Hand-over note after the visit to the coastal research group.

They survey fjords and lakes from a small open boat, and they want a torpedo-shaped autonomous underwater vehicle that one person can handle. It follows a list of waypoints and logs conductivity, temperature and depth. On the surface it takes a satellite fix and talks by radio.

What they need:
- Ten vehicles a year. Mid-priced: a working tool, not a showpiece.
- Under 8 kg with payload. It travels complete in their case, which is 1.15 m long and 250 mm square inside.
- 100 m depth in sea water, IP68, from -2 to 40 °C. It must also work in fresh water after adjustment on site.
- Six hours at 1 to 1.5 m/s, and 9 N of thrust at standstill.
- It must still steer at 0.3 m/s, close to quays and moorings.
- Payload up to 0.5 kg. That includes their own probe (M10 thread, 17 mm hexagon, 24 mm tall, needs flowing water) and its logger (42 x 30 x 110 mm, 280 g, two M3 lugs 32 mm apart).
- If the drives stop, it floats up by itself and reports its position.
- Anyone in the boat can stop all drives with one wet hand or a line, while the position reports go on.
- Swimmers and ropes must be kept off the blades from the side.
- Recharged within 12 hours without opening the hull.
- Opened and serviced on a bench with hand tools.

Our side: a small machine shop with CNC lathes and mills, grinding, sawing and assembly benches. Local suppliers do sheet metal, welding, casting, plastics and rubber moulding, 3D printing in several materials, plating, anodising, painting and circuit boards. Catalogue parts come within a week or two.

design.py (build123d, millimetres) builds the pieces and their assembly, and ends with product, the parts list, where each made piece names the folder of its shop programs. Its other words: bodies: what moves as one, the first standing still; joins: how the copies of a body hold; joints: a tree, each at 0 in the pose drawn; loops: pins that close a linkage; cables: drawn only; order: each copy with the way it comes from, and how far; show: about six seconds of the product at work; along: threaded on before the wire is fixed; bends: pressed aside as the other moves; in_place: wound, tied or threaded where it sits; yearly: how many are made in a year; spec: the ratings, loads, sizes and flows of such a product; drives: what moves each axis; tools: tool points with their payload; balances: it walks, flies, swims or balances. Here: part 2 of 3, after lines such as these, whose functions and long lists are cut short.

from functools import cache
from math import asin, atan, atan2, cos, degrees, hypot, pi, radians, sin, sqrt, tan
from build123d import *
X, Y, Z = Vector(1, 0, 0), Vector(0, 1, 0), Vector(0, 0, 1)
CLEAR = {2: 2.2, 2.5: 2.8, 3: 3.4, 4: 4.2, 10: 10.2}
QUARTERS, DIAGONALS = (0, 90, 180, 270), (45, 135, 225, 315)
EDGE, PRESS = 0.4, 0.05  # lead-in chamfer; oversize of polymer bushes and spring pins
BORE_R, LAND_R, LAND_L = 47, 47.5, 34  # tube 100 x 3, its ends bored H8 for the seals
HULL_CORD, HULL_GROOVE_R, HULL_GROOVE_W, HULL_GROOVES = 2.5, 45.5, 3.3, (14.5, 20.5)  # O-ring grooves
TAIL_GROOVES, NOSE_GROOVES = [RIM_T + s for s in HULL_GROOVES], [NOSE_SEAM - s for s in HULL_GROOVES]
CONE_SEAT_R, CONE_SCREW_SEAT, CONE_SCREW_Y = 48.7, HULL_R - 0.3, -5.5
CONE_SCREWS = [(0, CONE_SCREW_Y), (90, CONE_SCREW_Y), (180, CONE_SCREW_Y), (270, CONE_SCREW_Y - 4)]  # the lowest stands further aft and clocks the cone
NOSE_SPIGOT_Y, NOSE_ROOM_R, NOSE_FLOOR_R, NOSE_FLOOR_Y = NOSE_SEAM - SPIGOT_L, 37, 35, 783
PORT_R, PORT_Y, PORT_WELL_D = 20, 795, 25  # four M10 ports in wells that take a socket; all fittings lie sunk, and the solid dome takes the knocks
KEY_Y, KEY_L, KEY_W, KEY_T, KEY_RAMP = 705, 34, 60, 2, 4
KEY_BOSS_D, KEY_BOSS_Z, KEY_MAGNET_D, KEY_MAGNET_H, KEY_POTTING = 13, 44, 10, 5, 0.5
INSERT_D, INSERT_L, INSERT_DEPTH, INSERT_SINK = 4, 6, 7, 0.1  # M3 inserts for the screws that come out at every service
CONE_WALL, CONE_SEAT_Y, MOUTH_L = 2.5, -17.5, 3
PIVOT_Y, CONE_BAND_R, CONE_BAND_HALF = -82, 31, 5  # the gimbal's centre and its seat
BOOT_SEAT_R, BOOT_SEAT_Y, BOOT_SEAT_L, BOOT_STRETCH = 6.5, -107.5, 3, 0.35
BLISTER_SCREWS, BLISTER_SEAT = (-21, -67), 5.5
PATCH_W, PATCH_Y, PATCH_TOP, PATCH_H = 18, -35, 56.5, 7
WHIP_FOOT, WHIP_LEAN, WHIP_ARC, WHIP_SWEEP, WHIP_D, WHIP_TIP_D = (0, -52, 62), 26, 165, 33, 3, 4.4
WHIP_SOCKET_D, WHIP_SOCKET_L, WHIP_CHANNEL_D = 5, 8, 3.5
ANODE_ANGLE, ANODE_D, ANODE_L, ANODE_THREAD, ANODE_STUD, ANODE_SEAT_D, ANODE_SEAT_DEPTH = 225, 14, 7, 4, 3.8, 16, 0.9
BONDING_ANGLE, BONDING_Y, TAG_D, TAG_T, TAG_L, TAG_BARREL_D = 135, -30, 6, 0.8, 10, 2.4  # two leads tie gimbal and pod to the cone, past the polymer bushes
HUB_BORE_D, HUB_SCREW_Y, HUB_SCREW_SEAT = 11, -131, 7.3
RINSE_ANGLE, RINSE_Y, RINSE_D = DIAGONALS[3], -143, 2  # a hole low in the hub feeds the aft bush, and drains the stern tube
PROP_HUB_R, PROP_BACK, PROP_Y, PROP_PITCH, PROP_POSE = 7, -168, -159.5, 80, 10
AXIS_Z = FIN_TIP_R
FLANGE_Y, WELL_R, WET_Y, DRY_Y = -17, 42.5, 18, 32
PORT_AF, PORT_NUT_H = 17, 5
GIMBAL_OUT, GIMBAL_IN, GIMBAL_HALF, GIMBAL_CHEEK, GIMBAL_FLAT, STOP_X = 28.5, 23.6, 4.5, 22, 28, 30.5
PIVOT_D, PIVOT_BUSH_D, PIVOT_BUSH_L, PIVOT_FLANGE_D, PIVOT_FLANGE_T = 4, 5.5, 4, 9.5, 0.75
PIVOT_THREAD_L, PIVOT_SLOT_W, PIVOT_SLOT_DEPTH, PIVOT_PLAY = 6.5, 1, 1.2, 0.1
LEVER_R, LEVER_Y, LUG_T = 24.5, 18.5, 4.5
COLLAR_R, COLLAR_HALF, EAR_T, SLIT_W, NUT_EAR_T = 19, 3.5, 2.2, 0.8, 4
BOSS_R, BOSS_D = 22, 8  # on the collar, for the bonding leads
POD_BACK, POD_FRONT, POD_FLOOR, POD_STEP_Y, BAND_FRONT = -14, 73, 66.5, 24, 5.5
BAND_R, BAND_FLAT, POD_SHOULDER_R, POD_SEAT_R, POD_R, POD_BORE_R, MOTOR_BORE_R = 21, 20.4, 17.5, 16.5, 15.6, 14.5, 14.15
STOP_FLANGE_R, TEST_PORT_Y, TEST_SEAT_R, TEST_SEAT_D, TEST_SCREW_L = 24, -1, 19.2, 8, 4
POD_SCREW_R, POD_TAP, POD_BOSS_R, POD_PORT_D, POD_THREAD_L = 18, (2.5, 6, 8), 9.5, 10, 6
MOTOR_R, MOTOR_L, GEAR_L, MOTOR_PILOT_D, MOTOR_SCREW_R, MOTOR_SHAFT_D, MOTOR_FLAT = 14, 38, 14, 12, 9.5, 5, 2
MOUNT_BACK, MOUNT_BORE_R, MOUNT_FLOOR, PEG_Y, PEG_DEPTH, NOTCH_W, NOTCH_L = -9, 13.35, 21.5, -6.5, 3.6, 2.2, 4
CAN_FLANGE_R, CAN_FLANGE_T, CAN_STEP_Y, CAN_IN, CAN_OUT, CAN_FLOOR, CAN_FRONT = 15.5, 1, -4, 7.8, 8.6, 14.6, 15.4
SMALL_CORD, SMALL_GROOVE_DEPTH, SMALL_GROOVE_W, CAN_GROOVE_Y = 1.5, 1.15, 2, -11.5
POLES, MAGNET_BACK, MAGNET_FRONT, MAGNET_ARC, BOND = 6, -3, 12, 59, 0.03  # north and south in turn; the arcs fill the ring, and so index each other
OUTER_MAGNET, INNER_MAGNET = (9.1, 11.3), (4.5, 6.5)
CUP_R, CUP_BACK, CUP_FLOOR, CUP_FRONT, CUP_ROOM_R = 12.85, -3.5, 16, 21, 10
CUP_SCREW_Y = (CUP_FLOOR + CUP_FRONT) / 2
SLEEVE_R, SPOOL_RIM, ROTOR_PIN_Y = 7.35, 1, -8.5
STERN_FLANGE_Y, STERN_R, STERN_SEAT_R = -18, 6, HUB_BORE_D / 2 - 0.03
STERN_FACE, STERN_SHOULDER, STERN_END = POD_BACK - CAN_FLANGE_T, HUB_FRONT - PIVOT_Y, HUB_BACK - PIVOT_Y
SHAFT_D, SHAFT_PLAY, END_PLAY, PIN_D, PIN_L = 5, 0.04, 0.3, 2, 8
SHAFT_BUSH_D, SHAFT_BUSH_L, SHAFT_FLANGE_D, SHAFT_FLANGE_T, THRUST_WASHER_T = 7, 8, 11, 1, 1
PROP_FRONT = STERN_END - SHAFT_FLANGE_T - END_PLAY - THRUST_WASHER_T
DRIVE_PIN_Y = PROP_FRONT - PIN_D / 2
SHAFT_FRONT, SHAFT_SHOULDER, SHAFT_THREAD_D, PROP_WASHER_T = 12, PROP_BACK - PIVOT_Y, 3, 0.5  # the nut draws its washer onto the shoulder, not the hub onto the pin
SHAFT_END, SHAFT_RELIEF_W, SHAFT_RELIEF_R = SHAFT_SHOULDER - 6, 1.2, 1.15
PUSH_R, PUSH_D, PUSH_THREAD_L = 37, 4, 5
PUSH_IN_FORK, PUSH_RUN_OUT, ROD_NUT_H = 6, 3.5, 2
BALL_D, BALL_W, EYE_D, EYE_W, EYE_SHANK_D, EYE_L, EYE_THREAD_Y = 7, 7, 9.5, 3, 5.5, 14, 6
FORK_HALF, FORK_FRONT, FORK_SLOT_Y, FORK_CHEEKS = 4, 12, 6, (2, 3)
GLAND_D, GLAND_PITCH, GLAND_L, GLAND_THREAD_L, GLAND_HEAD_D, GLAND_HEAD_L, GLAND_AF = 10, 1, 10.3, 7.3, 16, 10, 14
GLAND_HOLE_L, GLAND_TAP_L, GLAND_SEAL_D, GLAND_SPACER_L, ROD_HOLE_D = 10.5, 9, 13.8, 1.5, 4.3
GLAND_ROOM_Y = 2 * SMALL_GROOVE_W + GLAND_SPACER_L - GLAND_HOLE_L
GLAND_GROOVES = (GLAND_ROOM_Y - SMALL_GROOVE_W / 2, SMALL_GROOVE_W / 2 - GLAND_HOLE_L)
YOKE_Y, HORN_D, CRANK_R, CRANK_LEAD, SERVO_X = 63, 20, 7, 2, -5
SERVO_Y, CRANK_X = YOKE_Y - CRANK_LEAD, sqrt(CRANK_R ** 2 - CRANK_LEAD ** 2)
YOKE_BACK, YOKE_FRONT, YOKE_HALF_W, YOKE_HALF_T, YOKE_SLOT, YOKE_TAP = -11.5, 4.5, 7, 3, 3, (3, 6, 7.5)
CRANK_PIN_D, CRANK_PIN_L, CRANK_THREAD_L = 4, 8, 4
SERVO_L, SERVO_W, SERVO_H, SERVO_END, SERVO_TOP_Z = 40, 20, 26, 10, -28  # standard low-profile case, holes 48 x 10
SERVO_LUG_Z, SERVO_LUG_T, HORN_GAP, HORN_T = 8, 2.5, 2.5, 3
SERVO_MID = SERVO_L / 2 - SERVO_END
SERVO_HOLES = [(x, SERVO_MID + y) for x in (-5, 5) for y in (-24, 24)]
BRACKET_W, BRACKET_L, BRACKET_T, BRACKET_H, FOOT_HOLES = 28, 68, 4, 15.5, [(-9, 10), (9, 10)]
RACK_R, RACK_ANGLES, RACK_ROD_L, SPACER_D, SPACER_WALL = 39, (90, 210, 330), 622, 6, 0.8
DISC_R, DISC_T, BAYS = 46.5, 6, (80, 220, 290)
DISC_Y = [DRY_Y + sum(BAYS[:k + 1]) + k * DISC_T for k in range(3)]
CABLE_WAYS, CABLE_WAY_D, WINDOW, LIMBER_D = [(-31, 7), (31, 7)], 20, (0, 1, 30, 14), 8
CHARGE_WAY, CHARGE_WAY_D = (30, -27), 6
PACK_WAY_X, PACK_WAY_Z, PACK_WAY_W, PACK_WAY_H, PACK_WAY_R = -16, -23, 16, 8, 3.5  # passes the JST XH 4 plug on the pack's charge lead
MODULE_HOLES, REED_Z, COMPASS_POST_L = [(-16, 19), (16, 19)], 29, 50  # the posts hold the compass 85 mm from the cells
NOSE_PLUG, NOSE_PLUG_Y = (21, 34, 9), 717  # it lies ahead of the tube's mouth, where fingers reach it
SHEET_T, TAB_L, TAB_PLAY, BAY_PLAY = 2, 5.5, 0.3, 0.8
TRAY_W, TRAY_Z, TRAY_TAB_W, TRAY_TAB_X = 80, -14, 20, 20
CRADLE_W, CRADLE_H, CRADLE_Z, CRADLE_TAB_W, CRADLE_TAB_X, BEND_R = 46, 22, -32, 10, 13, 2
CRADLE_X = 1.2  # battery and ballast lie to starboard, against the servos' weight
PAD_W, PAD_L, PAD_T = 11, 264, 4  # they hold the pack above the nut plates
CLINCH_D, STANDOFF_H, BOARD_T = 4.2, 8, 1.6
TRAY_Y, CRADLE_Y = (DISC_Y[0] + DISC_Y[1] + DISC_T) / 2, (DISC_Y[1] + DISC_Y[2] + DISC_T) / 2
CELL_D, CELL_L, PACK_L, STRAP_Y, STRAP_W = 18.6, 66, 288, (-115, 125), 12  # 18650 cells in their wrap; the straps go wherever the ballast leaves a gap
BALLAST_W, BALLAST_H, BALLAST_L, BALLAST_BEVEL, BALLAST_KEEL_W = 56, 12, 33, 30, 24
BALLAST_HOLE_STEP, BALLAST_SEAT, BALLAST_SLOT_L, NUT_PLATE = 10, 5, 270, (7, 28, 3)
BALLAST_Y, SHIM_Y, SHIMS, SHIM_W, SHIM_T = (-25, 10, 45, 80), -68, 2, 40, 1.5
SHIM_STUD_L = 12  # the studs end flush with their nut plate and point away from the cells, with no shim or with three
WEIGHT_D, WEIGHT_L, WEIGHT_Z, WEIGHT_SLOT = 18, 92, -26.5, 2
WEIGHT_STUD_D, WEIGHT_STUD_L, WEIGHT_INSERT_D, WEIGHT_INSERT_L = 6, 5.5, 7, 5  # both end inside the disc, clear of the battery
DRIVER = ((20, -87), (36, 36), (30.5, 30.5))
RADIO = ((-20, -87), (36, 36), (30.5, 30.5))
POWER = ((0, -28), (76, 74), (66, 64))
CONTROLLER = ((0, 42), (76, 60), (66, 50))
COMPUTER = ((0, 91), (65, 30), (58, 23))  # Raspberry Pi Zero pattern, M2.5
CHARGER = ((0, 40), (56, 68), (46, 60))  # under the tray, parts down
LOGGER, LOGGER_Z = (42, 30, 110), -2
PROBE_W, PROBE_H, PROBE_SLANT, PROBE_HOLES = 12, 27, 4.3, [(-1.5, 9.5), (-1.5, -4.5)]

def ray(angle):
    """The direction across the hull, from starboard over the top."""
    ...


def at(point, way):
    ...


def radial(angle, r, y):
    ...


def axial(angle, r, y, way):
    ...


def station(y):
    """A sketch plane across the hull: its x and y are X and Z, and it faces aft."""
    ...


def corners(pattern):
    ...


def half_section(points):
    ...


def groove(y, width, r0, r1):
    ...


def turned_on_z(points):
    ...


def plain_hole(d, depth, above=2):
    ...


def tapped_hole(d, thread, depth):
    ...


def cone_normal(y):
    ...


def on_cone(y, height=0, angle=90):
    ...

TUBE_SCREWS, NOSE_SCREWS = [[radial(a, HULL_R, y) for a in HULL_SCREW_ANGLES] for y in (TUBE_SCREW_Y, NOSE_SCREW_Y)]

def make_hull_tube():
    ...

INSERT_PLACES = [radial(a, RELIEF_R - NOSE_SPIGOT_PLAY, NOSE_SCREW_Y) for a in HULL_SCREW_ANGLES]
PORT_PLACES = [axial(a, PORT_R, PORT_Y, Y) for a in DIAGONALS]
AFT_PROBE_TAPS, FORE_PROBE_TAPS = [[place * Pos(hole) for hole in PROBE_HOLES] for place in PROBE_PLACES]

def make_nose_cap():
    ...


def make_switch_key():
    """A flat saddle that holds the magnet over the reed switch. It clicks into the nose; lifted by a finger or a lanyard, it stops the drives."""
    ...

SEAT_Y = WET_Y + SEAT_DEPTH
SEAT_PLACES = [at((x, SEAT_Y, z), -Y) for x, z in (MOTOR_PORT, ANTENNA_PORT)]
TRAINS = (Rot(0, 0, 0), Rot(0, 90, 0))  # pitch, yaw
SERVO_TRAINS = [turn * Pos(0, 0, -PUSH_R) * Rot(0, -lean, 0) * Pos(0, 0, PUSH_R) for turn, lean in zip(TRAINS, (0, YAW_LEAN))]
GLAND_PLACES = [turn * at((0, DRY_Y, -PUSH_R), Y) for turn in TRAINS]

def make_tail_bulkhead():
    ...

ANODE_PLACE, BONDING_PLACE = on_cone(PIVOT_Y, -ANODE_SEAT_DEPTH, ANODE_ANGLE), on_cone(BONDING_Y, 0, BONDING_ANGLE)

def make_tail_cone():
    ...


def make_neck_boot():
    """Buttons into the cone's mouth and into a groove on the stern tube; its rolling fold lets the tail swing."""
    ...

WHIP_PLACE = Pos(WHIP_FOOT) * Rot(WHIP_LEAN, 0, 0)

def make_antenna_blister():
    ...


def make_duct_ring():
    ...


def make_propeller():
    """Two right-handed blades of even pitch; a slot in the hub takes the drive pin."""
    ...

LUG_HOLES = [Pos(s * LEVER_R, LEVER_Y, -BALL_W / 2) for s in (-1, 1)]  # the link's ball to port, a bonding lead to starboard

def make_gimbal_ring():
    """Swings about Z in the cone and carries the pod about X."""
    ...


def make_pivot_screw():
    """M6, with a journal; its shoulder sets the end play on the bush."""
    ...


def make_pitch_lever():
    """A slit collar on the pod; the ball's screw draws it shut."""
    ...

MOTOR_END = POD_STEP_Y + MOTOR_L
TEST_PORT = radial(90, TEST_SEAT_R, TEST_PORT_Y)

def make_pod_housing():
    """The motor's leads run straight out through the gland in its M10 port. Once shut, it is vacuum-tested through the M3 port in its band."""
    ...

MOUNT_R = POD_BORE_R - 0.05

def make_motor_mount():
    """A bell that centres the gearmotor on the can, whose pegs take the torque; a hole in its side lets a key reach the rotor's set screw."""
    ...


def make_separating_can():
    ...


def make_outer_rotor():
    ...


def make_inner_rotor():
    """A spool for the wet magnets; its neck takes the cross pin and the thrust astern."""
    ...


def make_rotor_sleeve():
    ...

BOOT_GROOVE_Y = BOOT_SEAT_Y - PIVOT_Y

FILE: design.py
STERN_OUTSIDE = [(STERN_SEAT_R - 0.3, STERN_END), (STERN_SEAT_R, STERN_END + 0.3), (STERN_SEAT_R, STERN_SHOULDER), (STERN_R, STERN_SHOULDER), (STERN_R, BOOT_GROOVE_Y - 6),
                 (BOOT_SEAT_R + 0.7, BOOT_GROOVE_Y - 2.5), (BOOT_SEAT_R + 0.7, BOOT_GROOVE_Y + 3), (STERN_R + 3.5, STERN_FLANGE_Y), (BAND_R - EDGE, STERN_FLANGE_Y), (BAND_R, STERN_FLANGE_Y + EDGE), (BAND_R, POD_BACK - 0.1)]
STERN_RECESS = [(CAN_FLANGE_R + 0.3, POD_BACK - 0.1), (CAN_FLANGE_R, POD_BACK - 0.4), (CAN_FLANGE_R, STERN_FACE)]
FEED_HOLE_Y, FEED_HOLE_D = STERN_FLANGE_Y - 17, 2  # lets water to the bushes
RINSE_PLACE = radial(RINSE_ANGLE, STERN_SEAT_R, RINSE_Y - PIVOT_Y)


def make_stern_tube():
    seat = SHAFT_BUSH_D / 2
    inside = [(seat, STERN_FACE), (seat, STERN_END + 0.3), (seat + 0.3, STERN_END)]
    with BuildPart() as part:
        revolve(half_section([*STERN_OUTSIDE, *STERN_RECESS, *inside]), Axis.Y)
        revolve(groove(BOOT_GROOVE_Y, BOOT_SEAT_L, BOOT_SEAT_R, BAND_R), Axis.Y, mode=Mode.SUBTRACT)
        with Locations(*[axial(a, POD_SCREW_R, STERN_FLANGE_Y, -Y) for a in DIAGONALS]):
            add(plain_hole(CLEAR[2.5], 5), mode=Mode.SUBTRACT)
        with Locations(*[radial(a, STERN_SEAT_R, HUB_SCREW_Y - PIVOT_Y) for a in DIAGONALS]):
            add(plain_hole(2, 4), mode=Mode.SUBTRACT)
        with Locations(radial(90, STERN_R, FEED_HOLE_Y)):
            add(plain_hole(FEED_HOLE_D, 2 * STERN_R + 1), mode=Mode.SUBTRACT)
        with Locations(RINSE_PLACE):
            add(plain_hole(RINSE_D, 4), mode=Mode.SUBTRACT)
    return part.part


SHAFT_R = (SHAFT_D - SHAFT_PLAY) / 2
SHAFT_TAIL = [(SHAFT_THREAD_D / 2 - 0.4, SHAFT_END), (SHAFT_THREAD_D / 2, SHAFT_END + 0.4), (SHAFT_THREAD_D / 2, SHAFT_SHOULDER), (SHAFT_R, SHAFT_SHOULDER)]
SHAFT_RELIEF = (SHAFT_SHOULDER - SHAFT_RELIEF_W / 2, SHAFT_RELIEF_W, SHAFT_RELIEF_R)


def make_propeller_shaft():
    with BuildPart() as part:
        revolve(half_section([(0, SHAFT_END), *SHAFT_TAIL, (SHAFT_R, SHAFT_FRONT - EDGE), (SHAFT_R - EDGE, SHAFT_FRONT), (0, SHAFT_FRONT)]), Axis.Y)
        revolve(groove(*SHAFT_RELIEF, SHAFT_D), Axis.Y, mode=Mode.SUBTRACT)
        with Locations(*[radial(90, SHAFT_R, y) for y in (ROTOR_PIN_Y, DRIVE_PIN_Y)]):
            add(plain_hole(PIN_D, SHAFT_D + 1), mode=Mode.SUBTRACT)
    return part.part


# ---------------------------------------------------------------- Steering
PUSH_L = YOKE_Y + YOKE_BACK - FORK_FRONT
PUSH_RELIEF_W, PUSH_RELIEF_R, PUSH_SHANK_R = 1.2, 1.15, PUSH_D / 2 - 0.02
PUSH_END = [(1.1, PUSH_THREAD_L), (1.5, PUSH_THREAD_L - 0.4), (1.5, 0), (PUSH_D / 2 - 0.22, 0), (PUSH_SHANK_R, -0.6)]  # from the shoulder outward
PUSH_FORK_END = [(1.5, -PUSH_IN_FORK), (PUSH_D / 2, 0.5 - PUSH_IN_FORK), (PUSH_D / 2, PUSH_RUN_OUT)]


def make_push_rod():
    """M4 at the fork, where the link bends it; M3 at the yoke, which passes the O-rings without cutting them."""
    with BuildPart() as part:
        front = [(r, PUSH_L + y) for r, y in PUSH_END]
        revolve(half_section([(0, front[0][1]), *front, (PUSH_SHANK_R, PUSH_RUN_OUT), *PUSH_FORK_END[::-1], (0, -PUSH_IN_FORK)]), Axis.Y)
        revolve(groove(PUSH_L + PUSH_RELIEF_W / 2, PUSH_RELIEF_W, PUSH_RELIEF_R, PUSH_D), Axis.Y, mode=Mode.SUBTRACT)
    return part.part


GLAND_CORE_R, GLAND_BORE_R = GLAND_D / 2 - 0.7, PUSH_D / 2 + 0.025
GLAND_OUTSIDE = [(GLAND_CORE_R, -GLAND_L), (GLAND_CORE_R, -GLAND_THREAD_L - 0.7), (GLAND_D / 2, -GLAND_THREAD_L), (GLAND_D / 2, 0), (GLAND_HEAD_D / 2, 0),
                 (GLAND_HEAD_D / 2, GLAND_HEAD_L - 0.5), (GLAND_HEAD_D / 2 - 0.5, GLAND_HEAD_L)]
GLAND_RELIEF = (-2.2, 2, GLAND_CORE_R)  # middle, width, radius
GLAND_GROOVE_R, GLAND_FLAT_L = PUSH_D / 2 + SMALL_GROOVE_DEPTH + 0.05, 5
GLAND_ROOM = [(GLAND_GROOVE_R + 0.35, -GLAND_L), (GLAND_GROOVE_R, 0.7 - GLAND_L), (GLAND_GROOVE_R, GLAND_ROOM_Y), (GLAND_BORE_R, GLAND_ROOM_Y)]
SPACER_BORE_D, SPACER_R = PUSH_D + 0.2, GLAND_GROOVE_R - 0.1


def make_gland_spacer():
    return make_ring(SPACER_BORE_D, 2 * SPACER_R, GLAND_SPACER_L)


def make_rod_gland():
    """M10 x 1; guides the push rod. Two O-rings and their spacer slide into its open end, which the floor of the bulkhead's hole then shuts."""
    with BuildPart() as part:
        revolve(half_section([*GLAND_ROOM[::-1], *GLAND_OUTSIDE, (GLAND_BORE_R, GLAND_HEAD_L)]), Axis.Y)
        revolve(groove(*GLAND_RELIEF, GLAND_D), Axis.Y, mode=Mode.SUBTRACT)
        with Locations(*[(s * (GLAND_AF / 2 + 1), GLAND_HEAD_L, 0) for s in (-1, 1)]):
            Box(2, 2 * GLAND_FLAT_L, GLAND_HEAD_D, mode=Mode.SUBTRACT)
    return part.part


FORK_X = (-BALL_W / 2 - FORK_CHEEKS[0], BALL_W / 2 + FORK_CHEEKS[1])


def fork_outline():
    with BuildSketch() as sketch:
        with Locations((FORK_X[0], -FORK_HALF)):
            Rectangle(FORK_X[1] - FORK_X[0], FORK_HALF + FORK_FRONT, align=Align.MIN)
        chamfer(sketch.vertices().group_by(Axis.Y)[-1], 2)
        with Locations((0, FORK_SLOT_Y)):
            RectangleRounded(BALL_W, 20, 2.2, align=(Align.CENTER, Align.MAX), mode=Mode.SUBTRACT)
    return sketch.sketch


def make_rod_fork():
    with BuildPart() as part:
        extrude(fork_outline(), FORK_HALF, both=True)
        with Locations(at((FORK_X[0], 0, 0), -X)):
            add(plain_hole(3, 14), mode=Mode.SUBTRACT)
            add(plain_hole(3.2, 4), mode=Mode.SUBTRACT)
        with Locations(at((0, FORK_FRONT, 0), Y)):
            add(plain_hole(PUSH_D, FORK_FRONT - FORK_SLOT_Y + 1), mode=Mode.SUBTRACT)
    return part.part


def yoke_outline():
    with BuildSketch() as sketch:
        Polygon((-3.5, YOKE_BACK), (3.5, YOKE_BACK), (YOKE_HALF_W, -YOKE_FRONT), (YOKE_HALF_W, YOKE_FRONT), (-YOKE_HALF_W, YOKE_FRONT), (-YOKE_HALF_W, -YOKE_FRONT), align=None)
        fillet(sketch.vertices().group_by(Axis.Y)[-1], 3)
    return sketch.sketch


def yoke_slot():
    with BuildSketch() as sketch:
        SlotCenterToCenter(2 * YOKE_SLOT, CRANK_PIN_D + 0.05)
    return sketch.sketch


def make_rod_yoke():
    with BuildPart() as part:
        extrude(yoke_outline(), YOKE_HALF_T, both=True)
        extrude(yoke_slot(), YOKE_HALF_T, both=True, mode=Mode.SUBTRACT)
        with Locations(at((0, YOKE_BACK, 0), -Y)):
            add(tapped_hole(*YOKE_TAP), mode=Mode.SUBTRACT)
    return part.part


BRACKET_SERVO_Y = SERVO_Y - DRY_Y


def servo_window():
    with BuildSketch() as sketch:
        with Locations((0, BRACKET_SERVO_Y + SERVO_MID)):
            RectangleRounded(SERVO_W + 1, SERVO_L + 1, 2.2)
    return sketch.sketch


def make_servo_bracket():
    with BuildPart() as part:
        Box(BRACKET_W, BRACKET_L, BRACKET_T, align=(Align.CENTER, Align.MIN, Align.MIN))
        Box(BRACKET_W, BRACKET_T, BRACKET_H, align=(Align.CENTER, Align.MIN, Align.MIN))
        extrude(servo_window(), BRACKET_T, mode=Mode.SUBTRACT)
        with Locations(*[(x, BRACKET_SERVO_Y + y, BRACKET_T) for x, y in SERVO_HOLES]):
            add(plain_hole(3, BRACKET_T + 1), mode=Mode.SUBTRACT)
        with Locations(*[at((x, BRACKET_T, z), Y) for x, z in FOOT_HOLES]):
            add(plain_hole(CLEAR[3], BRACKET_T + 1), mode=Mode.SUBTRACT)
    return part.part


# ---------------------------------------------------------------- Rack
RACK_HOLES = [(ray(a).X * RACK_R, ray(a).Z * RACK_R) for a in RACK_ANGLES]
CRADLE_TABS = (-CRADLE_TAB_X, CRADLE_TAB_X)
DISC_TAPS = [*MODULE_HOLES, *[(tap.position.X, tap.position.Z) for tap in FORE_PROBE_TAPS]]
DISC_SLOTS = [*[(x, TRAY_Z + SHEET_T / 2, TRAY_TAB_W) for x in (-TRAY_TAB_X, TRAY_TAB_X)], *[(x, CRADLE_Z + SHEET_T / 2, CRADLE_TAB_W) for x in CRADLE_TABS]]


def disc_outline():
    with BuildSketch() as sketch:
        Circle(DISC_R)
        with Locations((0, -DISC_R)):
            Circle(LIMBER_D / 2, mode=Mode.SUBTRACT)
    return sketch.sketch


def disc_windows():
    with BuildSketch() as sketch:
        with Locations(*CABLE_WAYS):
            Circle(CABLE_WAY_D / 2)
        with Locations(WINDOW[:2]):
            RectangleRounded(*WINDOW[2:], 4)
    return sketch.sketch


def pack_way():
    with BuildSketch() as sketch:
        with Locations((PACK_WAY_X, PACK_WAY_Z)):
            RectangleRounded(PACK_WAY_W, PACK_WAY_H, PACK_WAY_R)
    return sketch.sketch


def disc_slots():
    with BuildSketch() as sketch:
        for x, y, width in DISC_SLOTS:
            with Locations((x, y)):
                SlotCenterToCenter(width - 0.4, SHEET_T + TAB_PLAY)
    return sketch.sketch


def make_rack_disc():
    with BuildPart() as part:
        extrude(disc_outline(), DISC_T)
        extrude(disc_windows(), DISC_T, mode=Mode.SUBTRACT)
        extrude(pack_way(), DISC_T, mode=Mode.SUBTRACT)
        extrude(disc_slots(), DISC_T, mode=Mode.SUBTRACT)
        with Locations(*RACK_HOLES):
            Hole(CLEAR[4] / 2)
        with Locations(*DISC_TAPS):
            Hole(3 / 2)
        with Locations(CHARGE_WAY):
            Hole(CHARGE_WAY_D / 2)
        with Locations((0, REED_Z)):
            Hole(8 / 2)
        with Locations((0, WEIGHT_Z)):
            Hole(WEIGHT_INSERT_D / 2)
    return part.part


def spacer(length):
    with BuildPart() as part:
        with BuildSketch():
            Circle(SPACER_D / 2)
            Circle(SPACER_D / 2 - SPACER_WALL, mode=Mode.SUBTRACT)
        extrude(amount=length)
    return part.part


def make_servo_bay_spacer():
    return spacer(BAYS[0])


def make_board_bay_spacer():
    return spacer(BAYS[1])


def make_battery_bay_spacer():
    return spacer(BAYS[2])


def board_holes(board):
    (x, y), _, pattern = board
    return [(x + dx, y + dy) for dx, dy in corners(pattern)]


M3_POSTS = [hole for board in (DRIVER, RADIO, POWER, CONTROLLER) for hole in board_holes(board)]
M25_POSTS, HANGING_POSTS = board_holes(COMPUTER), board_holes(CHARGER)
BALLAST_HOLES = [(0, s * BALLAST_HOLE_STEP) for s in (-1, 1)]


def tabbed_plate(width, bay, tabs, tab_w):
    with BuildSketch() as sketch:
        Rectangle(width, bay - BAY_PLAY)
        with Locations(*[(x, 0) for x in tabs]):
            RectangleRounded(tab_w, bay + 2 * TAB_L, 1)
    return sketch.sketch


def tray_outline():
    return tabbed_plate(TRAY_W, BAYS[1], (-TRAY_TAB_X, TRAY_TAB_X), TRAY_TAB_W)


def tray_windows():
    with BuildSketch() as sketch:
        for centre, _, (width, length) in (POWER, CONTROLLER):
            with Locations(centre):
                RectangleRounded(width - 16, length - 4, 8)
    return sketch.sketch


def make_board_tray():
    with BuildPart() as part:
        extrude(tray_outline(), SHEET_T)
        extrude(tray_windows(), SHEET_T, mode=Mode.SUBTRACT)
        with Locations(*M3_POSTS, *M25_POSTS, *HANGING_POSTS):
            Hole(CLINCH_D / 2)
    return part.part


def cradle_flat(width):
    return tabbed_plate(width, BAYS[2], [x - CRADLE_X for x in CRADLE_TABS], CRADLE_TAB_W)


def ballast_slot():
    with BuildSketch() as sketch:
        SlotOverall(BALLAST_SLOT_L, CLEAR[3], rotation=90)
    return sketch.sketch


def make_battery_cradle():
    with BuildPart() as part:
        with BuildSketch(station(0)) as section:
            RectangleRounded(CRADLE_W + 2 * SHEET_T, 3 * CRADLE_H, BEND_R + SHEET_T, align=(Align.CENTER, Align.MIN))
            with Locations((0, SHEET_T)):
                RectangleRounded(CRADLE_W, 3 * CRADLE_H, BEND_R, align=(Align.CENTER, Align.MIN), mode=Mode.SUBTRACT)
            Rectangle(2 * CRADLE_W, 2 * CRADLE_H, mode=Mode.INTERSECT)
        extrude(amount=(BAYS[2] - BAY_PLAY) / 2, both=True)
        extrude(cradle_flat(CRADLE_W - 2 * BEND_R), SHEET_T)
        extrude(ballast_slot(), SHEET_T, mode=Mode.SUBTRACT)
    return part.part


def pad_outline():
    with BuildSketch() as sketch:
        RectangleRounded(PAD_W, PAD_L, 2)
    return sketch.sketch


def make_battery_pad():
    with BuildPart() as part:
        extrude(pad_outline(), PAD_T)
    return part.part


BALLAST_SIDE = BALLAST_H - (BALLAST_W - BALLAST_KEEL_W) / 2 * tan(radians(BALLAST_BEVEL))
BALLAST_SECTION = [(s * x, z) for s in (1, -1) for x, z in ((BALLAST_W / 2, 0), (BALLAST_W / 2, BALLAST_SIDE), (BALLAST_KEEL_W / 2, BALLAST_H))[::s]]


def make_ballast_bar():
    """Bevelled to lie low in the bore."""
    with BuildPart() as part:
        with BuildSketch(station(0)):
            Polygon(*BALLAST_SECTION, align=None)
        extrude(amount=BALLAST_L / 2, both=True)
        with Locations(*[(*hole, BALLAST_H) for hole in BALLAST_HOLES]):
            CounterBoreHole(CLEAR[3] / 2, 3, BALLAST_H - BALLAST_SEAT)
    return part.part


def shim_outline():
    with BuildSketch() as sketch:
        RectangleRounded(SHIM_W, BALLAST_L, 2)
    return sketch.sketch


def make_trim_shim():
    with BuildPart() as part:
        extrude(shim_outline(), SHIM_T)
        with Locations(*BALLAST_HOLES):
            Hole(CLEAR[3] / 2)
    return part.part


def make_nut_plate():
    """Slides between the battery's pads, over the slot."""
    with BuildPart() as part:
        Box(*NUT_PLATE, align=(Align.CENTER, Align.CENTER, Align.MIN))
        with Locations(*BALLAST_HOLES):
            Hole(3 / 2)
    return part.part


WEIGHT_STUD = [(WEIGHT_STUD_D / 2 - 0.6, -WEIGHT_STUD_L), (WEIGHT_STUD_D / 2, 0.6 - WEIGHT_STUD_L), (WEIGHT_STUD_D / 2, 0), (WEIGHT_D / 2, 0)]
WEIGHT_END, WEIGHT_RELIEF = [(WEIGHT_D / 2, WEIGHT_L - 1), (WEIGHT_D / 2 - 1, WEIGHT_L)], (-0.75, 1.5, WEIGHT_STUD_D / 2 - 0.7)


def make_nose_weight():
    with BuildPart() as part:
        revolve(half_section([(0, -WEIGHT_STUD_L), *WEIGHT_STUD, *WEIGHT_END, (0, WEIGHT_L)]), Axis.Y)
        revolve(groove(*WEIGHT_RELIEF, WEIGHT_D), Axis.Y, mode=Mode.SUBTRACT)
        with Locations((0, WEIGHT_L, 0)):
            Box(WEIGHT_D + 2, 2 * WEIGHT_SLOT, WEIGHT_SLOT, mode=Mode.SUBTRACT)
    return part.part


def bare_board(size, holes, d=3.2):
    with BuildPart() as part:
        with BuildSketch():
            RectangleRounded(*size, 2)
            with Locations(*holes):
                Circle(d / 2, mode=Mode.SUBTRACT)
        extrude(amount=BOARD_T)
    return part.part


def make_power_board():
    return bare_board(POWER[1], corners(POWER[2]))


def make_controller_board():
    return bare_board(CONTROLLER[1], corners(CONTROLLER[2]))


def make_charger_board():
    return bare_board(CHARGER[1], corners(CHARGER[2]))


PROBE_OUTLINE = [(-PROBE_W / 2, PROBE_H / 2), (-PROBE_W / 2, PROBE_SLANT - PROBE_H / 2), (PROBE_W / 2, -PROBE_H / 2), (PROBE_W / 2, PROBE_H / 2)]


def make_leak_probe():
    """Its slanted tip follows the bore, and brings the contacts to 3 mm from the bilge."""
    with BuildPart() as part:
        with BuildSketch():
            Polygon(*PROBE_OUTLINE, align=None)
            with Locations(*PROBE_HOLES):
                Circle(3.2 / 2, mode=Mode.SUBTRACT)
        extrude(amount=BOARD_T)
    return part.part


# ---------------------------------------------------------------- Bought: standard parts
def screw(d, length, head, key, top):
    """head: its half section above the shank; a hexagon socket is sunk from its top."""
    with BuildPart() as part:
        add(turned_on_z([(0, -length), (0.38 * d, -length), (d / 2, 0.12 * d - length), *head, (0, top)]))
        with BuildSketch(Plane.XY.offset(top)):
            RegularPolygon(key / 2, 6, major_radius=False)
        extrude(amount=-0.4 * d, mode=Mode.SUBTRACT)
    return part.part


def make_cap_screw(d, length):
    r = {2.5: 2.25, 3: 2.75}[d]
    return screw(d, length, [(d / 2, 0), (r, 0), (r, 0.9 * d), (r - 0.08 * d, d)], d - 0.5, d)


def make_button_screw(d, length):
    r, top = {2.5: (2.35, 1.4), 3: (2.85, 1.65)}[d]
    return screw(d, length, [(d / 2, 0), (r, 0), (r, 0.15 * top), (0.91 * r, 0.4 * top), (0.7 * r, 0.75 * top), (0.43 * r, top)], d - 1, top)


def make_countersunk_screw(d, length):
    return screw(d, length, [(d / 2, -0.62 * d), (1.12 * d, 0)], 0.65 * d, 0)


def make_set_screw(d, length):
    return screw(d, length, [(d / 2, 0)], d / 2, 0)


def make_nut(d, flats, height, collar=0):
    with BuildPart() as part:
        with BuildSketch():
            RegularPolygon(flats / 2, 6, major_radius=False)
        extrude(amount=height)
        if collar:
            add(turned_on_z([(0, height), (0.47 * flats, height), (0.47 * flats, height + collar / 2), (0.4 * flats, height + collar), (0, height + collar)]))
        Hole(d / 2)
    return part.part


def make_ring(bore, outside, height):
    return turned_on_z([(bore / 2, 0), (outside / 2, 0), (outside / 2, height), (bore / 2, height)])


def make_shoulder_screw():
    r, top = CRANK_PIN_D / 2 - 0.01, CRANK_PIN_L + 3
    return screw(3, CRANK_THREAD_L, [(1.5, 0), (r, 0), (r, CRANK_PIN_L), (3.5, CRANK_PIN_L), (3.5, top - 0.3), (3.2, top)], 2.5, top)


def make_threaded_rod(d, length):
    return turned_on_z([(0, 0), (d / 2, 0), (d / 2, 0.12 * d - length), (0.38 * d, -length), (0, -length)])


def make_o_ring(bore, cord):
    with BuildPart() as part:
        Torus((bore + cord) / 2, cord / 2)
    return part.part


def make_flanged_bush(bore, outside, length, flange, flange_t):
    r, rim = (outside + PRESS) / 2, flange / 2 - 0.05  # ISO 3547, flange d13
    return turned_on_z([(bore / 2, flange_t), (rim, flange_t), (rim, 0), (r, 0), (r, flange_t - length + 0.3), (r - 0.3, flange_t - length), (bore / 2, flange_t - length)])


def make_spring_pin(d, length):
    r = (d + PRESS) / 2
    return turned_on_z([(0.3 * d, 0), (0.42 * d, 0), (r, 0.2 * d), (r, length - 0.2 * d), (0.42 * d, length), (0.3 * d, length)])


# ---------------------------------------------------------------- Bought: units
def make_arc_magnet(radii):
    with BuildPart() as part:
        revolve(groove((MAGNET_BACK + MAGNET_FRONT) / 2, MAGNET_FRONT - MAGNET_BACK, *radii), Axis.Y, MAGNET_ARC)
    return part.part


GROMMET_D, GROMMET_L = 7, 2  # in the middle of the motor's back, round its flying leads


def make_gearmotor():
    front, gear, pilot, bore = MOTOR_END, POD_STEP_Y + GEAR_L, MOTOR_PILOT_D / 2 - 0.01, MOTOR_SHAFT_D / 2 + 0.02
    with BuildPart() as part:
        revolve(half_section([(bore, POD_STEP_Y - 2), (pilot, POD_STEP_Y - 2), (pilot, POD_STEP_Y), (MOTOR_R, POD_STEP_Y), (MOTOR_R, gear - 0.4), (MOTOR_R - 0.4, gear), (MOTOR_R, gear + 0.4),
                              (MOTOR_R, front - 1), (MOTOR_R - 1, front), (0, front), (0, gear - 4), (bore + 3, gear - 4), (bore + 3, gear - 7), (bore, gear - 7)]), Axis.Y)
        with Locations(*[axial(a, MOTOR_SCREW_R, POD_STEP_Y, -Y) for a in DIAGONALS]):
            add(plain_hole(2.5, 5), mode=Mode.SUBTRACT)
        with Locations(at((0, front, 0), Y)):
            add(plain_hole(GROMMET_D, 0, GROMMET_L))
    return part.part


def make_gearmotor_shaft():
    r, carrier = MOTOR_SHAFT_D / 2 - 0.005, POD_STEP_Y + GEAR_L - 4
    with BuildPart() as part:
        revolve(half_section([(0, CUP_FLOOR), (r, CUP_FLOOR), (r, carrier - 2.97), (r + 2.9, carrier - 2.97), (r + 2.9, carrier - 0.03), (0, carrier - 0.03)]), Axis.Y)
        with Locations((0, CUP_FLOOR, MOTOR_FLAT)):
            Box(6, 2 * (CUP_FRONT - CUP_FLOOR), 2, align=(Align.CENTER, Align.CENTER, Align.MIN), mode=Mode.SUBTRACT)
    return part.part


def make_anode():
    with BuildPart() as part:
        add(plain_hole(ANODE_D, 0, ANODE_L))
        fillet(part.edges().group_by(Axis.Z)[-1], ANODE_L / 2)
        add(plain_hole(ANODE_THREAD, ANODE_STUD, 0))
        with Locations((0, 0, ANODE_L)):
            Box(ANODE_D + 1, 1.6, 4, mode=Mode.SUBTRACT)
    return part.part


def make_bonding_tag():
    """Its crimped barrel points along x."""
    with BuildPart() as part:
        with BuildSketch():
            Circle(TAG_D / 2)
            Rectangle(TAG_L - 4, TAG_BARREL_D - 0.4, align=(Align.MIN, Align.CENTER))
            Circle(3.2 / 2, mode=Mode.SUBTRACT)
        extrude(amount=TAG_T)
        with Locations(at((TAG_L, 0, TAG_BARREL_D / 2 + 0.3), X)):
            add(plain_hole(TAG_BARREL_D, 5, 0))
    return part.part


def make_servo():
    """Its output points down, from the origin."""
    with BuildPart() as part:
        with BuildSketch():
            with Locations((0, SERVO_MID)):
                RectangleRounded(SERVO_W, SERVO_L, 2)
        extrude(amount=SERVO_H)
        with BuildSketch(Plane.XY.offset(SERVO_LUG_Z)):
            with Locations((0, SERVO_MID)):
                RectangleRounded(SERVO_W - 1, SERVO_L + 14, 2)
            with Locations(*SERVO_HOLES):
                Circle(CLEAR[3] / 2, mode=Mode.SUBTRACT)
        extrude(amount=SERVO_LUG_T)
        add(plain_hole(10, 1.5, 0))
        add(plain_hole(5.94, 2, 6), mode=Mode.SUBTRACT)
        with Locations((0, 0, 6)):
            add(plain_hole(10, 0, 2), mode=Mode.SUBTRACT)
    return part.part


def make_servo_horn():
    """The 25-tooth output shaft with its aluminium disc horn: four M3 holes on a 14 mm circle."""
    with BuildPart() as part:
        with BuildSketch(Plane.XY.offset(-HORN_GAP)):
            Circle(HORN_D / 2)
            with PolarLocations(CRANK_R, 4, degrees(atan2(CRANK_LEAD, CRANK_X))):
                Circle(3 / 2, mode=Mode.SUBTRACT)
        extrude(amount=-HORN_T)
        add(turned_on_z([(0, -HORN_GAP), (2.95, -HORN_GAP), (2.95, 6.03), (4.9, 6.03), (4.9, 7.97), (0, 7.97)]))
    return part.part


def make_link_ball():
    """Its bore lies along X."""
    with BuildPart() as part:
        Sphere(BALL_D / 2 - 0.02, rotation=(0, 90, 0))
        Cylinder(2.2, BALL_W, rotation=(0, 90, 0))
        Cylinder(1.5, BALL_W + 1, rotation=(0, 90, 0), mode=Mode.SUBTRACT)
    return part.part


def make_link_eye():
    """Its shank points along Y."""
    with BuildPart() as part:
        Cylinder(EYE_D / 2, EYE_W, rotation=(0, 90, 0))
        revolve(half_section([(0, 3.8), (1.3, 3.8), (EYE_SHANK_D / 2, EYE_THREAD_Y), (EYE_SHANK_D / 2, EYE_L), (1.5, EYE_L), (1.5, EYE_THREAD_Y), (0, EYE_THREAD_Y)]), Axis.Y)
        Sphere(BALL_D / 2, rotation=(0, 90, 0), mode=Mode.SUBTRACT)
    return part.part


PORT_HEAD_H, PORT_THREAD_L, PORT_RING_BORE, PENETRATOR_H, POD_GLAND_H, CT_PROBE_H, CAP_H = 5, 20, 12, 7, 10, 24, 18


def hexagon(flats, z0, z1):
    with BuildPart() as part:
        with BuildSketch(Plane.XY.offset(z0)):
            RegularPolygon(flats / 2, 6, major_radius=False)
        extrude(amount=z1 - z0)
    return part.part


def port_fitting(head, length=PORT_THREAD_L):
    """An M10 fitting with an O-ring groove under its hexagon; head."""
    with BuildPart() as part:
        add(turned_on_z([(0, -length), (4.2, -length), (5, 0.8 - length), (5, 0), (head[0][0], 2), *head]))
        add(hexagon(PORT_AF, 0, PORT_HEAD_H))
        add(make_ring(PORT_RING_BORE - 0.4, PORT_RING_BORE + 3.6, SMALL_GROOVE_DEPTH), mode=Mode.SUBTRACT)
    return part.part


def make_penetrator():
    return port_fitting([(7, PORT_HEAD_H), (5, PENETRATOR_H), (0, PENETRATOR_H)])

def make_pod_penetrator():
    """Its cap nut squeezes a rubber seal round the four leads; slackened, it lets them slide, so that the motor comes out."""
    with BuildPart() as part:
        add(port_fitting([(5.5, POD_GLAND_H - 1), (4.5, POD_GLAND_H), (0, POD_GLAND_H)], POD_THREAD_L))
        add(hexagon(13, PORT_HEAD_H + 0.5, POD_GLAND_H - 1))
    return part.part


def make_depth_sensor():
    return port_fitting([(7.5, 8), (6.5, 9), (1.6, 9), (1.6, 6), (0, 6)])


def make_ct_probe():
    """Its cell is the slot, in the stream that runs through its well."""
    with BuildPart() as part:
        add(port_fitting([(6, CT_PROBE_H - 1), (5, CT_PROBE_H), (0, CT_PROBE_H)]))
        with Locations((0, 0, CT_PROBE_H)):
            Box(14, 4, 18, mode=Mode.SUBTRACT)
    return part.part


def capped_fitting(neck, cap):
    """Its cap is undone down the well with a 5 mm key."""
    with BuildPart() as part:
        add(port_fitting([(neck, 7), (cap, 7), (cap, CAP_H - 1), (cap - 1, CAP_H), (0, CAP_H)]))
        add(hexagon(5, CAP_H - 4, CAP_H), mode=Mode.SUBTRACT)
    return part.part


def make_relief_valve():
    return capped_fitting(5, 7)


def make_charging_socket():
    return capped_fitting(6, 7.5)


def make_whip():
    """Stands on its ferrule and curves over toward -Y."""
    bend = Axis((0, -WHIP_ARC, 3), (1, 0, 0))
    with BuildPart() as part:
        add(turned_on_z([(0, -WHIP_SOCKET_L), (WHIP_SOCKET_D / 2, -WHIP_SOCKET_L), (WHIP_SOCKET_D / 2, 3), (WHIP_D / 2 + 0.2, 7), (0, 7)]))
        with BuildSketch(Plane.XY.offset(3)):
            Circle(WHIP_D / 2)
        revolve(axis=bend, revolution_arc=0.75 * WHIP_SWEEP)
        tip = Plane((Pos(bend.position) * Rot(0.68 * WHIP_SWEEP, 0, 0) * Pos(0, WHIP_ARC, 0)))
        with BuildSketch(tip):
            Circle(WHIP_TIP_D / 2)
        revolve(axis=bend, revolution_arc=0.32 * WHIP_SWEEP)
        fillet([e for e in part.edges().filter_by(GeomType.CIRCLE) if abs(e.radius - WHIP_TIP_D / 2) < 1e-6], 0.6)
    return part.part


def make_satellite_antenna():
    with BuildPart() as part:
        Box(PATCH_W, PATCH_W, PATCH_H - 4, align=(Align.CENTER, Align.CENTER, Align.MIN))
        Box(PATCH_W - 3, PATCH_W - 3, PATCH_H, align=(Align.CENTER, Align.CENTER, Align.MIN))
    return part.part


def make_battery_pack():
    """Four groups of four cells in a row, behind them the protection board."""
    with BuildPart() as part:
        for k in range(4):
            with BuildSketch(station(PACK_L / 2 - k * (CELL_L + 1))):
                with GridLocations(CELL_D, CELL_D, 2, 2):
                    Circle(CELL_D / 2 + 0.01)
                Rectangle(CELL_D + 2, CELL_D + 2)
            extrude(amount=CELL_L)
        with BuildSketch(station(0)):
            Rectangle(CELL_D + 6, CELL_D + 6)
        extrude(amount=PACK_L / 2 - 1, both=True)
        with BuildSketch(station(-PACK_L / 2)):
            RectangleRounded(2 * CELL_D, 2 * CELL_D - 6, 6)
        extrude(amount=4 * (CELL_L + 1) - PACK_L)
    return part.part


PACK_Z = CRADLE_Z + SHEET_T + PAD_T + CELL_D - 0.3  # the straps draw it into the pads


def make_battery_strap():
    side, top = CRADLE_W / 2 + SHEET_T, PACK_Z - CRADLE_Z + CELL_D + 0.01
    with BuildPart() as part:
        for grow, mode in ((1, Mode.ADD), (0, Mode.SUBTRACT)):
            with BuildSketch(station(0)) as loop:
                with Locations((0, -grow)):
                    Rectangle(2 * (side + grow), top + 2 * grow, align=(Align.CENTER, Align.MIN))
                fillet(loop.vertices().group_by(Axis.Y)[0], BEND_R + SHEET_T + grow)
                fillet(loop.vertices().group_by(Axis.Y)[-1], side - CELL_D / 2 + grow)
            extrude(amount=STRAP_W / 2, both=True, mode=mode)
    return part.part


def module(board, d, parts):
    """A bought board with its larger parts: (x, y, length, width, height)."""
    with BuildPart() as part:
        add(bare_board(board[1], corners(board[2]), d))
        for x, y, length, width, height in parts:
            with Locations((x, y, BOARD_T)):
                Box(length, width, height, align=(Align.CENTER, Align.CENTER, Align.MIN))
    return part.part


def make_motor_driver():
    return module(DRIVER, 3.2, [*[(x, y, 5, 6, 1.2) for x in (-8, 0, 8) for y in (-6, 2)], (0, -14.5, 20, 5, 8), (3, 13, 12, 6, 7), (-8, 13, 6, 6, 6), (14, 0, 6, 14, 7)])


def make_radio_modem():
    return module(RADIO, 3.2, [(0, 0, 20, 17, 3), (0, -14, 5, 5, 4), (0, 14, 12, 5, 6)])


def make_mission_computer():
    return module(COMPUTER, 2.75, [(-4, 1, 15, 15, 1.5), (12, 1, 12, 12, 1.8), (-25, 0, 12, 12, 1.5), (0, -11.5, 50, 5, 8), (9, 12.5, 8, 5, 3), (21, 12.5, 8, 5, 3)])


def flanged_box(width, height, depth, drop=0):
    """A housed unit on two lugs, which are screwed to a rack disc."""
    with BuildPart() as part:
        with BuildSketch():
            SlotCenterToCenter(MODULE_HOLES[1][0] - MODULE_HOLES[0][0], 9)
            with Locations((0, -drop / 2)):
                Rectangle(20, drop + 2)
            with Locations(*[(x, 0) for x, _ in MODULE_HOLES]):
                Circle(CLEAR[3] / 2, mode=Mode.SUBTRACT)
        extrude(amount=2)
        with BuildSketch():
            with Locations((0, -drop)):
                RectangleRounded(width, height, 3)
        extrude(amount=depth)
        fillet(part.edges().group_by(Axis.Z)[-1], 1)
    return part.part


def make_attitude_sensor():
    return flanged_box(24, 18, 11, 3)


def make_desiccant_cartridge():
    return flanged_box(24, 12, 34, 2)


def make_ct_logger():
    return flanged_box(*LOGGER, MODULE_HOLES[0][1] - LOGGER_Z)


REED_L = KEY_Y - DISC_Y[2]  # its contact lies aft of the magnet, where the field runs along it


def make_reed_switch():
    return turned_on_z([(0, 0), (4, 0), (4, DISC_T), (5.5, DISC_T), (5.5, DISC_T + 3), (3.5, DISC_T + 3), (3.5, REED_L - 1), (2.5, REED_L), (0, REED_L)])


def make_nose_plug():
    """Plug and socket, mated, with the latch on top."""
    with BuildPart() as part:
        Box(*NOSE_PLUG, align=(Align.CENTER, Align.CENTER, Align.MIN))
        with Locations((0, 6, NOSE_PLUG[2])):
            Box(6, 14, 2, align=(Align.CENTER, Align.CENTER, Align.MIN))
    return part.part


def make_compass_post():
    with BuildPart() as part:
        with BuildSketch():
            RegularPolygon(5.5 / 2, 6, major_radius=False)
        extrude(amount=COMPASS_POST_L)
        add(plain_hole(3, DISC_T))
        with Locations((0, 0, COMPASS_POST_L)):
            add(plain_hole(3, 8), mode=Mode.SUBTRACT)
    return part.part


# ---------------------------------------------------------------- Places
HULL = Pos(0, 0, AXIS_Z)
TAIL = HULL * Pos(0, PIVOT_Y, 0)
SPIN = TAIL * Rot(0, -PROP_POSE, 0)
TRAIN, SERVO_TRAIN = [[HULL * turn for turn in turns] for turns in (TRAINS, SERVO_TRAINS)]
FORE_BALL, AFT_BALL = Vector(0, 0, -PUSH_R), Vector(0, PIVOT_Y + LEVER_Y, -LEVER_R)
LINK = Pos(AFT_BALL) * Rot(-degrees(atan2(PUSH_R - LEVER_R, -AFT_BALL.Y)), 0, 0)
LINK_ROD_L = 50
SERVO = Pos(SERVO_X, SERVO_Y, SERVO_TOP_Z)
TRAY, CRADLE = HULL * Pos(0, TRAY_Y, TRAY_Z), HULL * Pos(CRADLE_X, CRADLE_Y, CRADLE_Z)
NOSE_PORTS = [HULL * place for place in PORT_PLACES]
POD_PORT = TAIL * at((0, POD_FRONT, 0), Y)
TAIL_PORTS = [HULL * place for place in SEAT_PLACES]
PORT_NUTS = [*[place * Pos(0, 0, NOSE_FLOOR_Y - PORT_Y - PORT_NUT_H) for place in NOSE_PORTS], *[place * Pos(0, 0, SEAT_Y - DRY_Y - PORT_NUT_H) for place in TAIL_PORTS]]
LEVER_BOSS = TAIL * Plane((0, LEVER_Y + COLLAR_HALF, BOSS_R), x_dir=X, z_dir=Y).location
CONE_TAG = HULL * Rot(0, 90 - BONDING_ANGLE, 0) * Plane(on_cone(BONDING_Y, -CONE_WALL - 0.1).position, x_dir=X.cross(cone_normal(BONDING_Y)), z_dir=-cone_normal(BONDING_Y)).location
TAGS = [TAIL * LUG_HOLES[1] * Rot(0, 0, 90), LEVER_BOSS, LEVER_BOSS * Pos(0, 0, TAG_T) * Rot(0, 0, 180), CONE_TAG]  # gimbal to lever, lever to cone
PIVOTS = [*[TAIL * radial(a, BAND_FLAT, 0) for a in (0, 180)], *[TAIL * radial(a, GIMBAL_FLAT, 0) for a in (90, 270)]]
AFT_FACE = [HULL * station(y).location for y in DISC_Y]
FORE_FACE = [HULL * Pos(0, y + DISC_T, 0) * Rot(0, 0, 180) * station(0).location for y in DISC_Y]
MODULE_FACES = (FORE_FACE[0], AFT_FACE[1] * Pos(0, 0, COMPASS_POST_L), FORE_FACE[2])
LOGGER_TOP = LOGGER_Z + LOGGER[1] / 2
TRIM_Y = (*BALLAST_Y, SHIM_Y)
UNDER_TRAY = TRAY * Pos(0, 0, SHEET_T) * Rot(0, 180, 0)
M3_SIDES = ((TRAY, M3_POSTS), (UNDER_TRAY, HANGING_POSTS))
MAGNET_PLACES = [TAIL * Rot(0, k * 360 / POLES, 0) for k in range(POLES)]
PAD_Y = (PACK_L - PAD_L) / 2 - 2
PADS = [*[Pos(s * CELL_D / 2, 0) for s in (-1, 1)], *[Pos(s * CRADLE_W / 2, 0, PAD_T + CELL_D / 2) * Rot(0, -90 * s, 0) for s in (-1, 1)]]
MODULE_AT = Pos(0, MODULE_HOLES[0][1])


def on_tray(board, side=TRAY):
    return side * Pos(*board[0], STANDOFF_H)


if __name__ == "__main__":
    pivot_screw, rack_disc, ballast, pad, leak_probe = make_pivot_screw(), make_rack_disc(), make_ballast_bar(), make_battery_pad(), make_leak_probe()
    push_rod, gland, fork, yoke, bracket = make_push_rod(), make_rod_gland(), make_rod_fork(), make_rod_yoke(), make_servo_bracket()
    servo_spacer, board_spacer, battery_spacer = make_servo_bay_spacer(), make_board_bay_spacer(), make_battery_bay_spacer()
    servo, horn, ball, eye, penetrator, strap = make_servo(), make_servo_horn(), make_link_ball(), make_link_eye(), make_penetrator(), make_battery_strap()
    outer_magnet, inner_magnet = make_arc_magnet(OUTER_MAGNET), make_arc_magnet(INNER_MAGNET)
    pivot_bush = make_flanged_bush(PIVOT_D, PIVOT_BUSH_D, PIVOT_BUSH_L, PIVOT_FLANGE_D, PIVOT_FLANGE_T)
    shaft_bush = make_flanged_bush(SHAFT_D, SHAFT_BUSH_D, SHAFT_BUSH_L, SHAFT_FLANGE_D, SHAFT_FLANGE_T)
    hull_ring = make_o_ring(HULL_GROOVE_R + LAND_R - HULL_CORD, HULL_CORD)  # as stretched into its groove
    rod_ring, gland_ring, port_ring = make_o_ring(PUSH_D, SMALL_CORD), make_o_ring(GLAND_D, SMALL_CORD), make_o_ring(PORT_RING_BORE, SMALL_CORD)
    button_m3, button_m25, sunk_m3, sunk_m25, sunk_m2 = make_button_screw(3, 6), make_button_screw(2.5, 6), make_countersunk_screw(3, 8), make_countersunk_screw(2.5, 6), make_countersunk_screw(2, 4)
    cap_m25, cap_6, cap_8, cap_10, cap_12, cap_14 = make_cap_screw(2.5, 8), *[make_cap_screw(3, length) for length in (6, 8, 10, 12, 14)]
    lock_nut, port_nut, washer, tag = make_nut(4, 7, 3.2, 1.8), make_nut(10, 16, PORT_NUT_H), make_ring(4.3, 9, 0.8), make_bonding_tag()
    lock_nut_m3, shim_stud, shim_nut = make_nut(3, 5.5, 2.4, 1.6), make_set_screw(3, SHIM_STUD_L), make_nut(3, 5.5, 2.4)
    post_m3, post_m25, insert = make_ring(3, CLINCH_D, STANDOFF_H), make_ring(2.5, CLINCH_D, STANDOFF_H), make_ring(3, INSERT_D, -INSERT_L)
    cross_pin, peg, crank_pin = make_spring_pin(PIN_D, PIN_L), make_spring_pin(PIN_D, 4), make_shoulder_screw()
    rack_rod, link_rod, link_nut = make_threaded_rod(4, RACK_ROD_L), make_threaded_rod(3, LINK_ROD_L), make_nut(3, 5.5, 1.5)
    rod_nut, washer_m3, compass_post = make_nut(PUSH_D, 7, ROD_NUT_H), make_ring(3.2, 7, 0.5), make_compass_post()
    gland_spacer, shim, nut_plate = make_gland_spacer(), make_trim_shim(), make_nut_plate()
    assembly = Compound(children=[
        HULL * make_hull_tube(),  # Hull tube-1
        HULL * make_nose_cap(),  # Nose cap-1
        *[HULL * place * Pos(0, 0, -INSERT_SINK) * insert for place in INSERT_PLACES],  # Nose insert
        HULL * make_tail_bulkhead(),  # Tail bulkhead-1
        HULL * make_tail_cone(),  # Tail cone-1
        HULL * make_neck_boot(),  # Neck boot-1
        *[HULL * at((0, y, 0), Y) * hull_ring for y in (*TAIL_GROOVES, *NOSE_GROOVES)],  # Hull O-ring
        *[HULL * radial(a, CONE_SCREW_SEAT, y) * button_m3 for a, y in CONE_SCREWS],  # Cone screw
        *[HULL * place * sunk_m3 for place in TUBE_SCREWS],  # Tube screw
        *[HULL * place * sunk_m3 for place in NOSE_SCREWS],  # Nose screw
        HULL * ANODE_PLACE * make_anode(),  # Anode-1
        *[place * tag for place in TAGS],  # Bonding tag
        *[place * Pos(0, 0, TAG_T) * button_m3 for place in TAGS[::2]],  # Bonding screw
        HULL * BONDING_PLACE * sunk_m3,  # Bonding post-1
        CONE_TAG * Pos(0, 0, TAG_T) * lock_nut_m3,  # Bonding nut-1
        HULL * make_switch_key(),  # Switch key-1
        HULL * Pos(0, KEY_Y, KEY_BOSS_Z + KEY_POTTING) * make_ring(0, KEY_MAGNET_D, KEY_MAGNET_H),  # Key magnet-1
        NOSE_PORTS[0] * make_relief_valve(),  # Relief valve-1
        NOSE_PORTS[1] * make_charging_socket(),  # Charging socket-1
        NOSE_PORTS[2] * make_depth_sensor(),  # Depth sensor-1
        NOSE_PORTS[3] * make_ct_probe(),  # CT probe-1
        *[place * penetrator for place in TAIL_PORTS],  # Penetrator
        *[place * Pos(0, 0, SMALL_GROOVE_DEPTH / 2) * port_ring for place in (*NOSE_PORTS, *TAIL_PORTS, POD_PORT)],  # Port O-ring
        *[place * port_nut for place in PORT_NUTS],  # Port nut
        HULL * make_antenna_blister(),  # Antenna blister-1
        HULL * WHIP_PLACE * make_whip(),  # Whip antenna-1
        HULL * Pos(0, PATCH_Y, PATCH_TOP - PATCH_H) * make_satellite_antenna(),  # Satellite receiver-1
        *[HULL * on_cone(y, BLISTER_SEAT) * cap_m25 for y in BLISTER_SCREWS],  # Blister screw
        TAIL * make_gimbal_ring(),  # Gimbal ring-1
        *[place * pivot_bush for place in PIVOTS],  # Pivot bush
        *[place * Pos(0, 0, PIVOT_FLANGE_T + PIVOT_PLAY) * pivot_screw for place in PIVOTS],  # Pivot screw
        TAIL * make_pod_housing(),  # Pod housing-1
        TAIL * Pos(0, LEVER_Y, 0) * make_pitch_lever(),  # Pitch lever-1
        POD_PORT * make_pod_penetrator(),  # Pod penetrator-1
        TAIL * TEST_PORT * make_button_screw(3, TEST_SCREW_L),  # Pod test screw-1
        TAIL * make_gearmotor(),  # Gearmotor-1
        TAIL * make_gearmotor_shaft(),  # Gearmotor shaft-1
        TAIL * make_motor_mount(),  # Motor mount-1
        *[TAIL * axial(a, MOTOR_SCREW_R, MOUNT_FLOOR, -Y) * sunk_m25 for a in DIAGONALS],  # Motor screw
        TAIL * make_outer_rotor(),  # Outer rotor-1
        TAIL * radial(90, MOTOR_FLAT + 8, CUP_SCREW_Y) * make_set_screw(3, 8),  # Rotor set screw-1
        *[place * outer_magnet for place in MAGNET_PLACES[::2]],  # Outer north magnet
        *[place * outer_magnet for place in MAGNET_PLACES[1::2]],  # Outer south magnet
        TAIL * make_separating_can(),  # Separating can-1
        TAIL * at((0, CAN_GROOVE_Y, 0), Y) * make_o_ring(26, SMALL_CORD),  # Can O-ring-1
        *[TAIL * radial(a, MOUNT_R - 4.1, PEG_Y) * peg for a in (0, 180)],  # Mount peg
        SPIN * make_inner_rotor(),  # Inner rotor-1
        *[place * inner_magnet for place in MAGNET_PLACES[::2]],  # Inner south magnet
        *[place * inner_magnet for place in MAGNET_PLACES[1::2]],  # Inner north magnet
        SPIN * make_rotor_sleeve(),  # Rotor sleeve-1
        SPIN * make_propeller_shaft(),  # Propeller shaft-1
        *[SPIN * Pos(0, y, -PIN_L / 2) * cross_pin for y in (ROTOR_PIN_Y, DRIVE_PIN_Y)],  # Cross pin
        TAIL * make_stern_tube(),  # Stern tube-1
        *[TAIL * at((0, y, 0), way) * shaft_bush for y, way in ((STERN_FACE, Y), (STERN_END, -Y))],  # Shaft bush
        *[TAIL * axial(a, POD_SCREW_R, STERN_FLANGE_Y, -Y) * cap_m25 for a in DIAGONALS],  # Pod screw
        TAIL * make_duct_ring(),  # Duct ring-1
        *[HULL * radial(a, HUB_SCREW_SEAT, HUB_SCREW_Y) * sunk_m2 for a in DIAGONALS],  # Duct screw
        SPIN * at((0, PROP_FRONT, 0), Y) * make_ring(5.3, 10, THRUST_WASHER_T),  # Thrust washer-1
        SPIN * make_propeller(),  # Propeller-1
        SPIN * at((0, SHAFT_SHOULDER, 0), -Y) * washer_m3,  # Propeller washer-1
        SPIN * at((0, SHAFT_SHOULDER - PROP_WASHER_T, 0), -Y) * lock_nut_m3,  # Propeller nut-1
        *[place * Pos(0, DRY_Y, -PUSH_R) * gland for place in TRAIN],  # Rod gland
        *[HULL * place * Pos(0, 0, -SMALL_GROOVE_DEPTH / 2) * gland_ring for place in GLAND_PLACES],  # Gland O-ring
        *[place * at((0, DRY_Y + y, -PUSH_R), Y) * rod_ring for place in TRAIN for y in GLAND_GROOVES],  # Rod O-ring
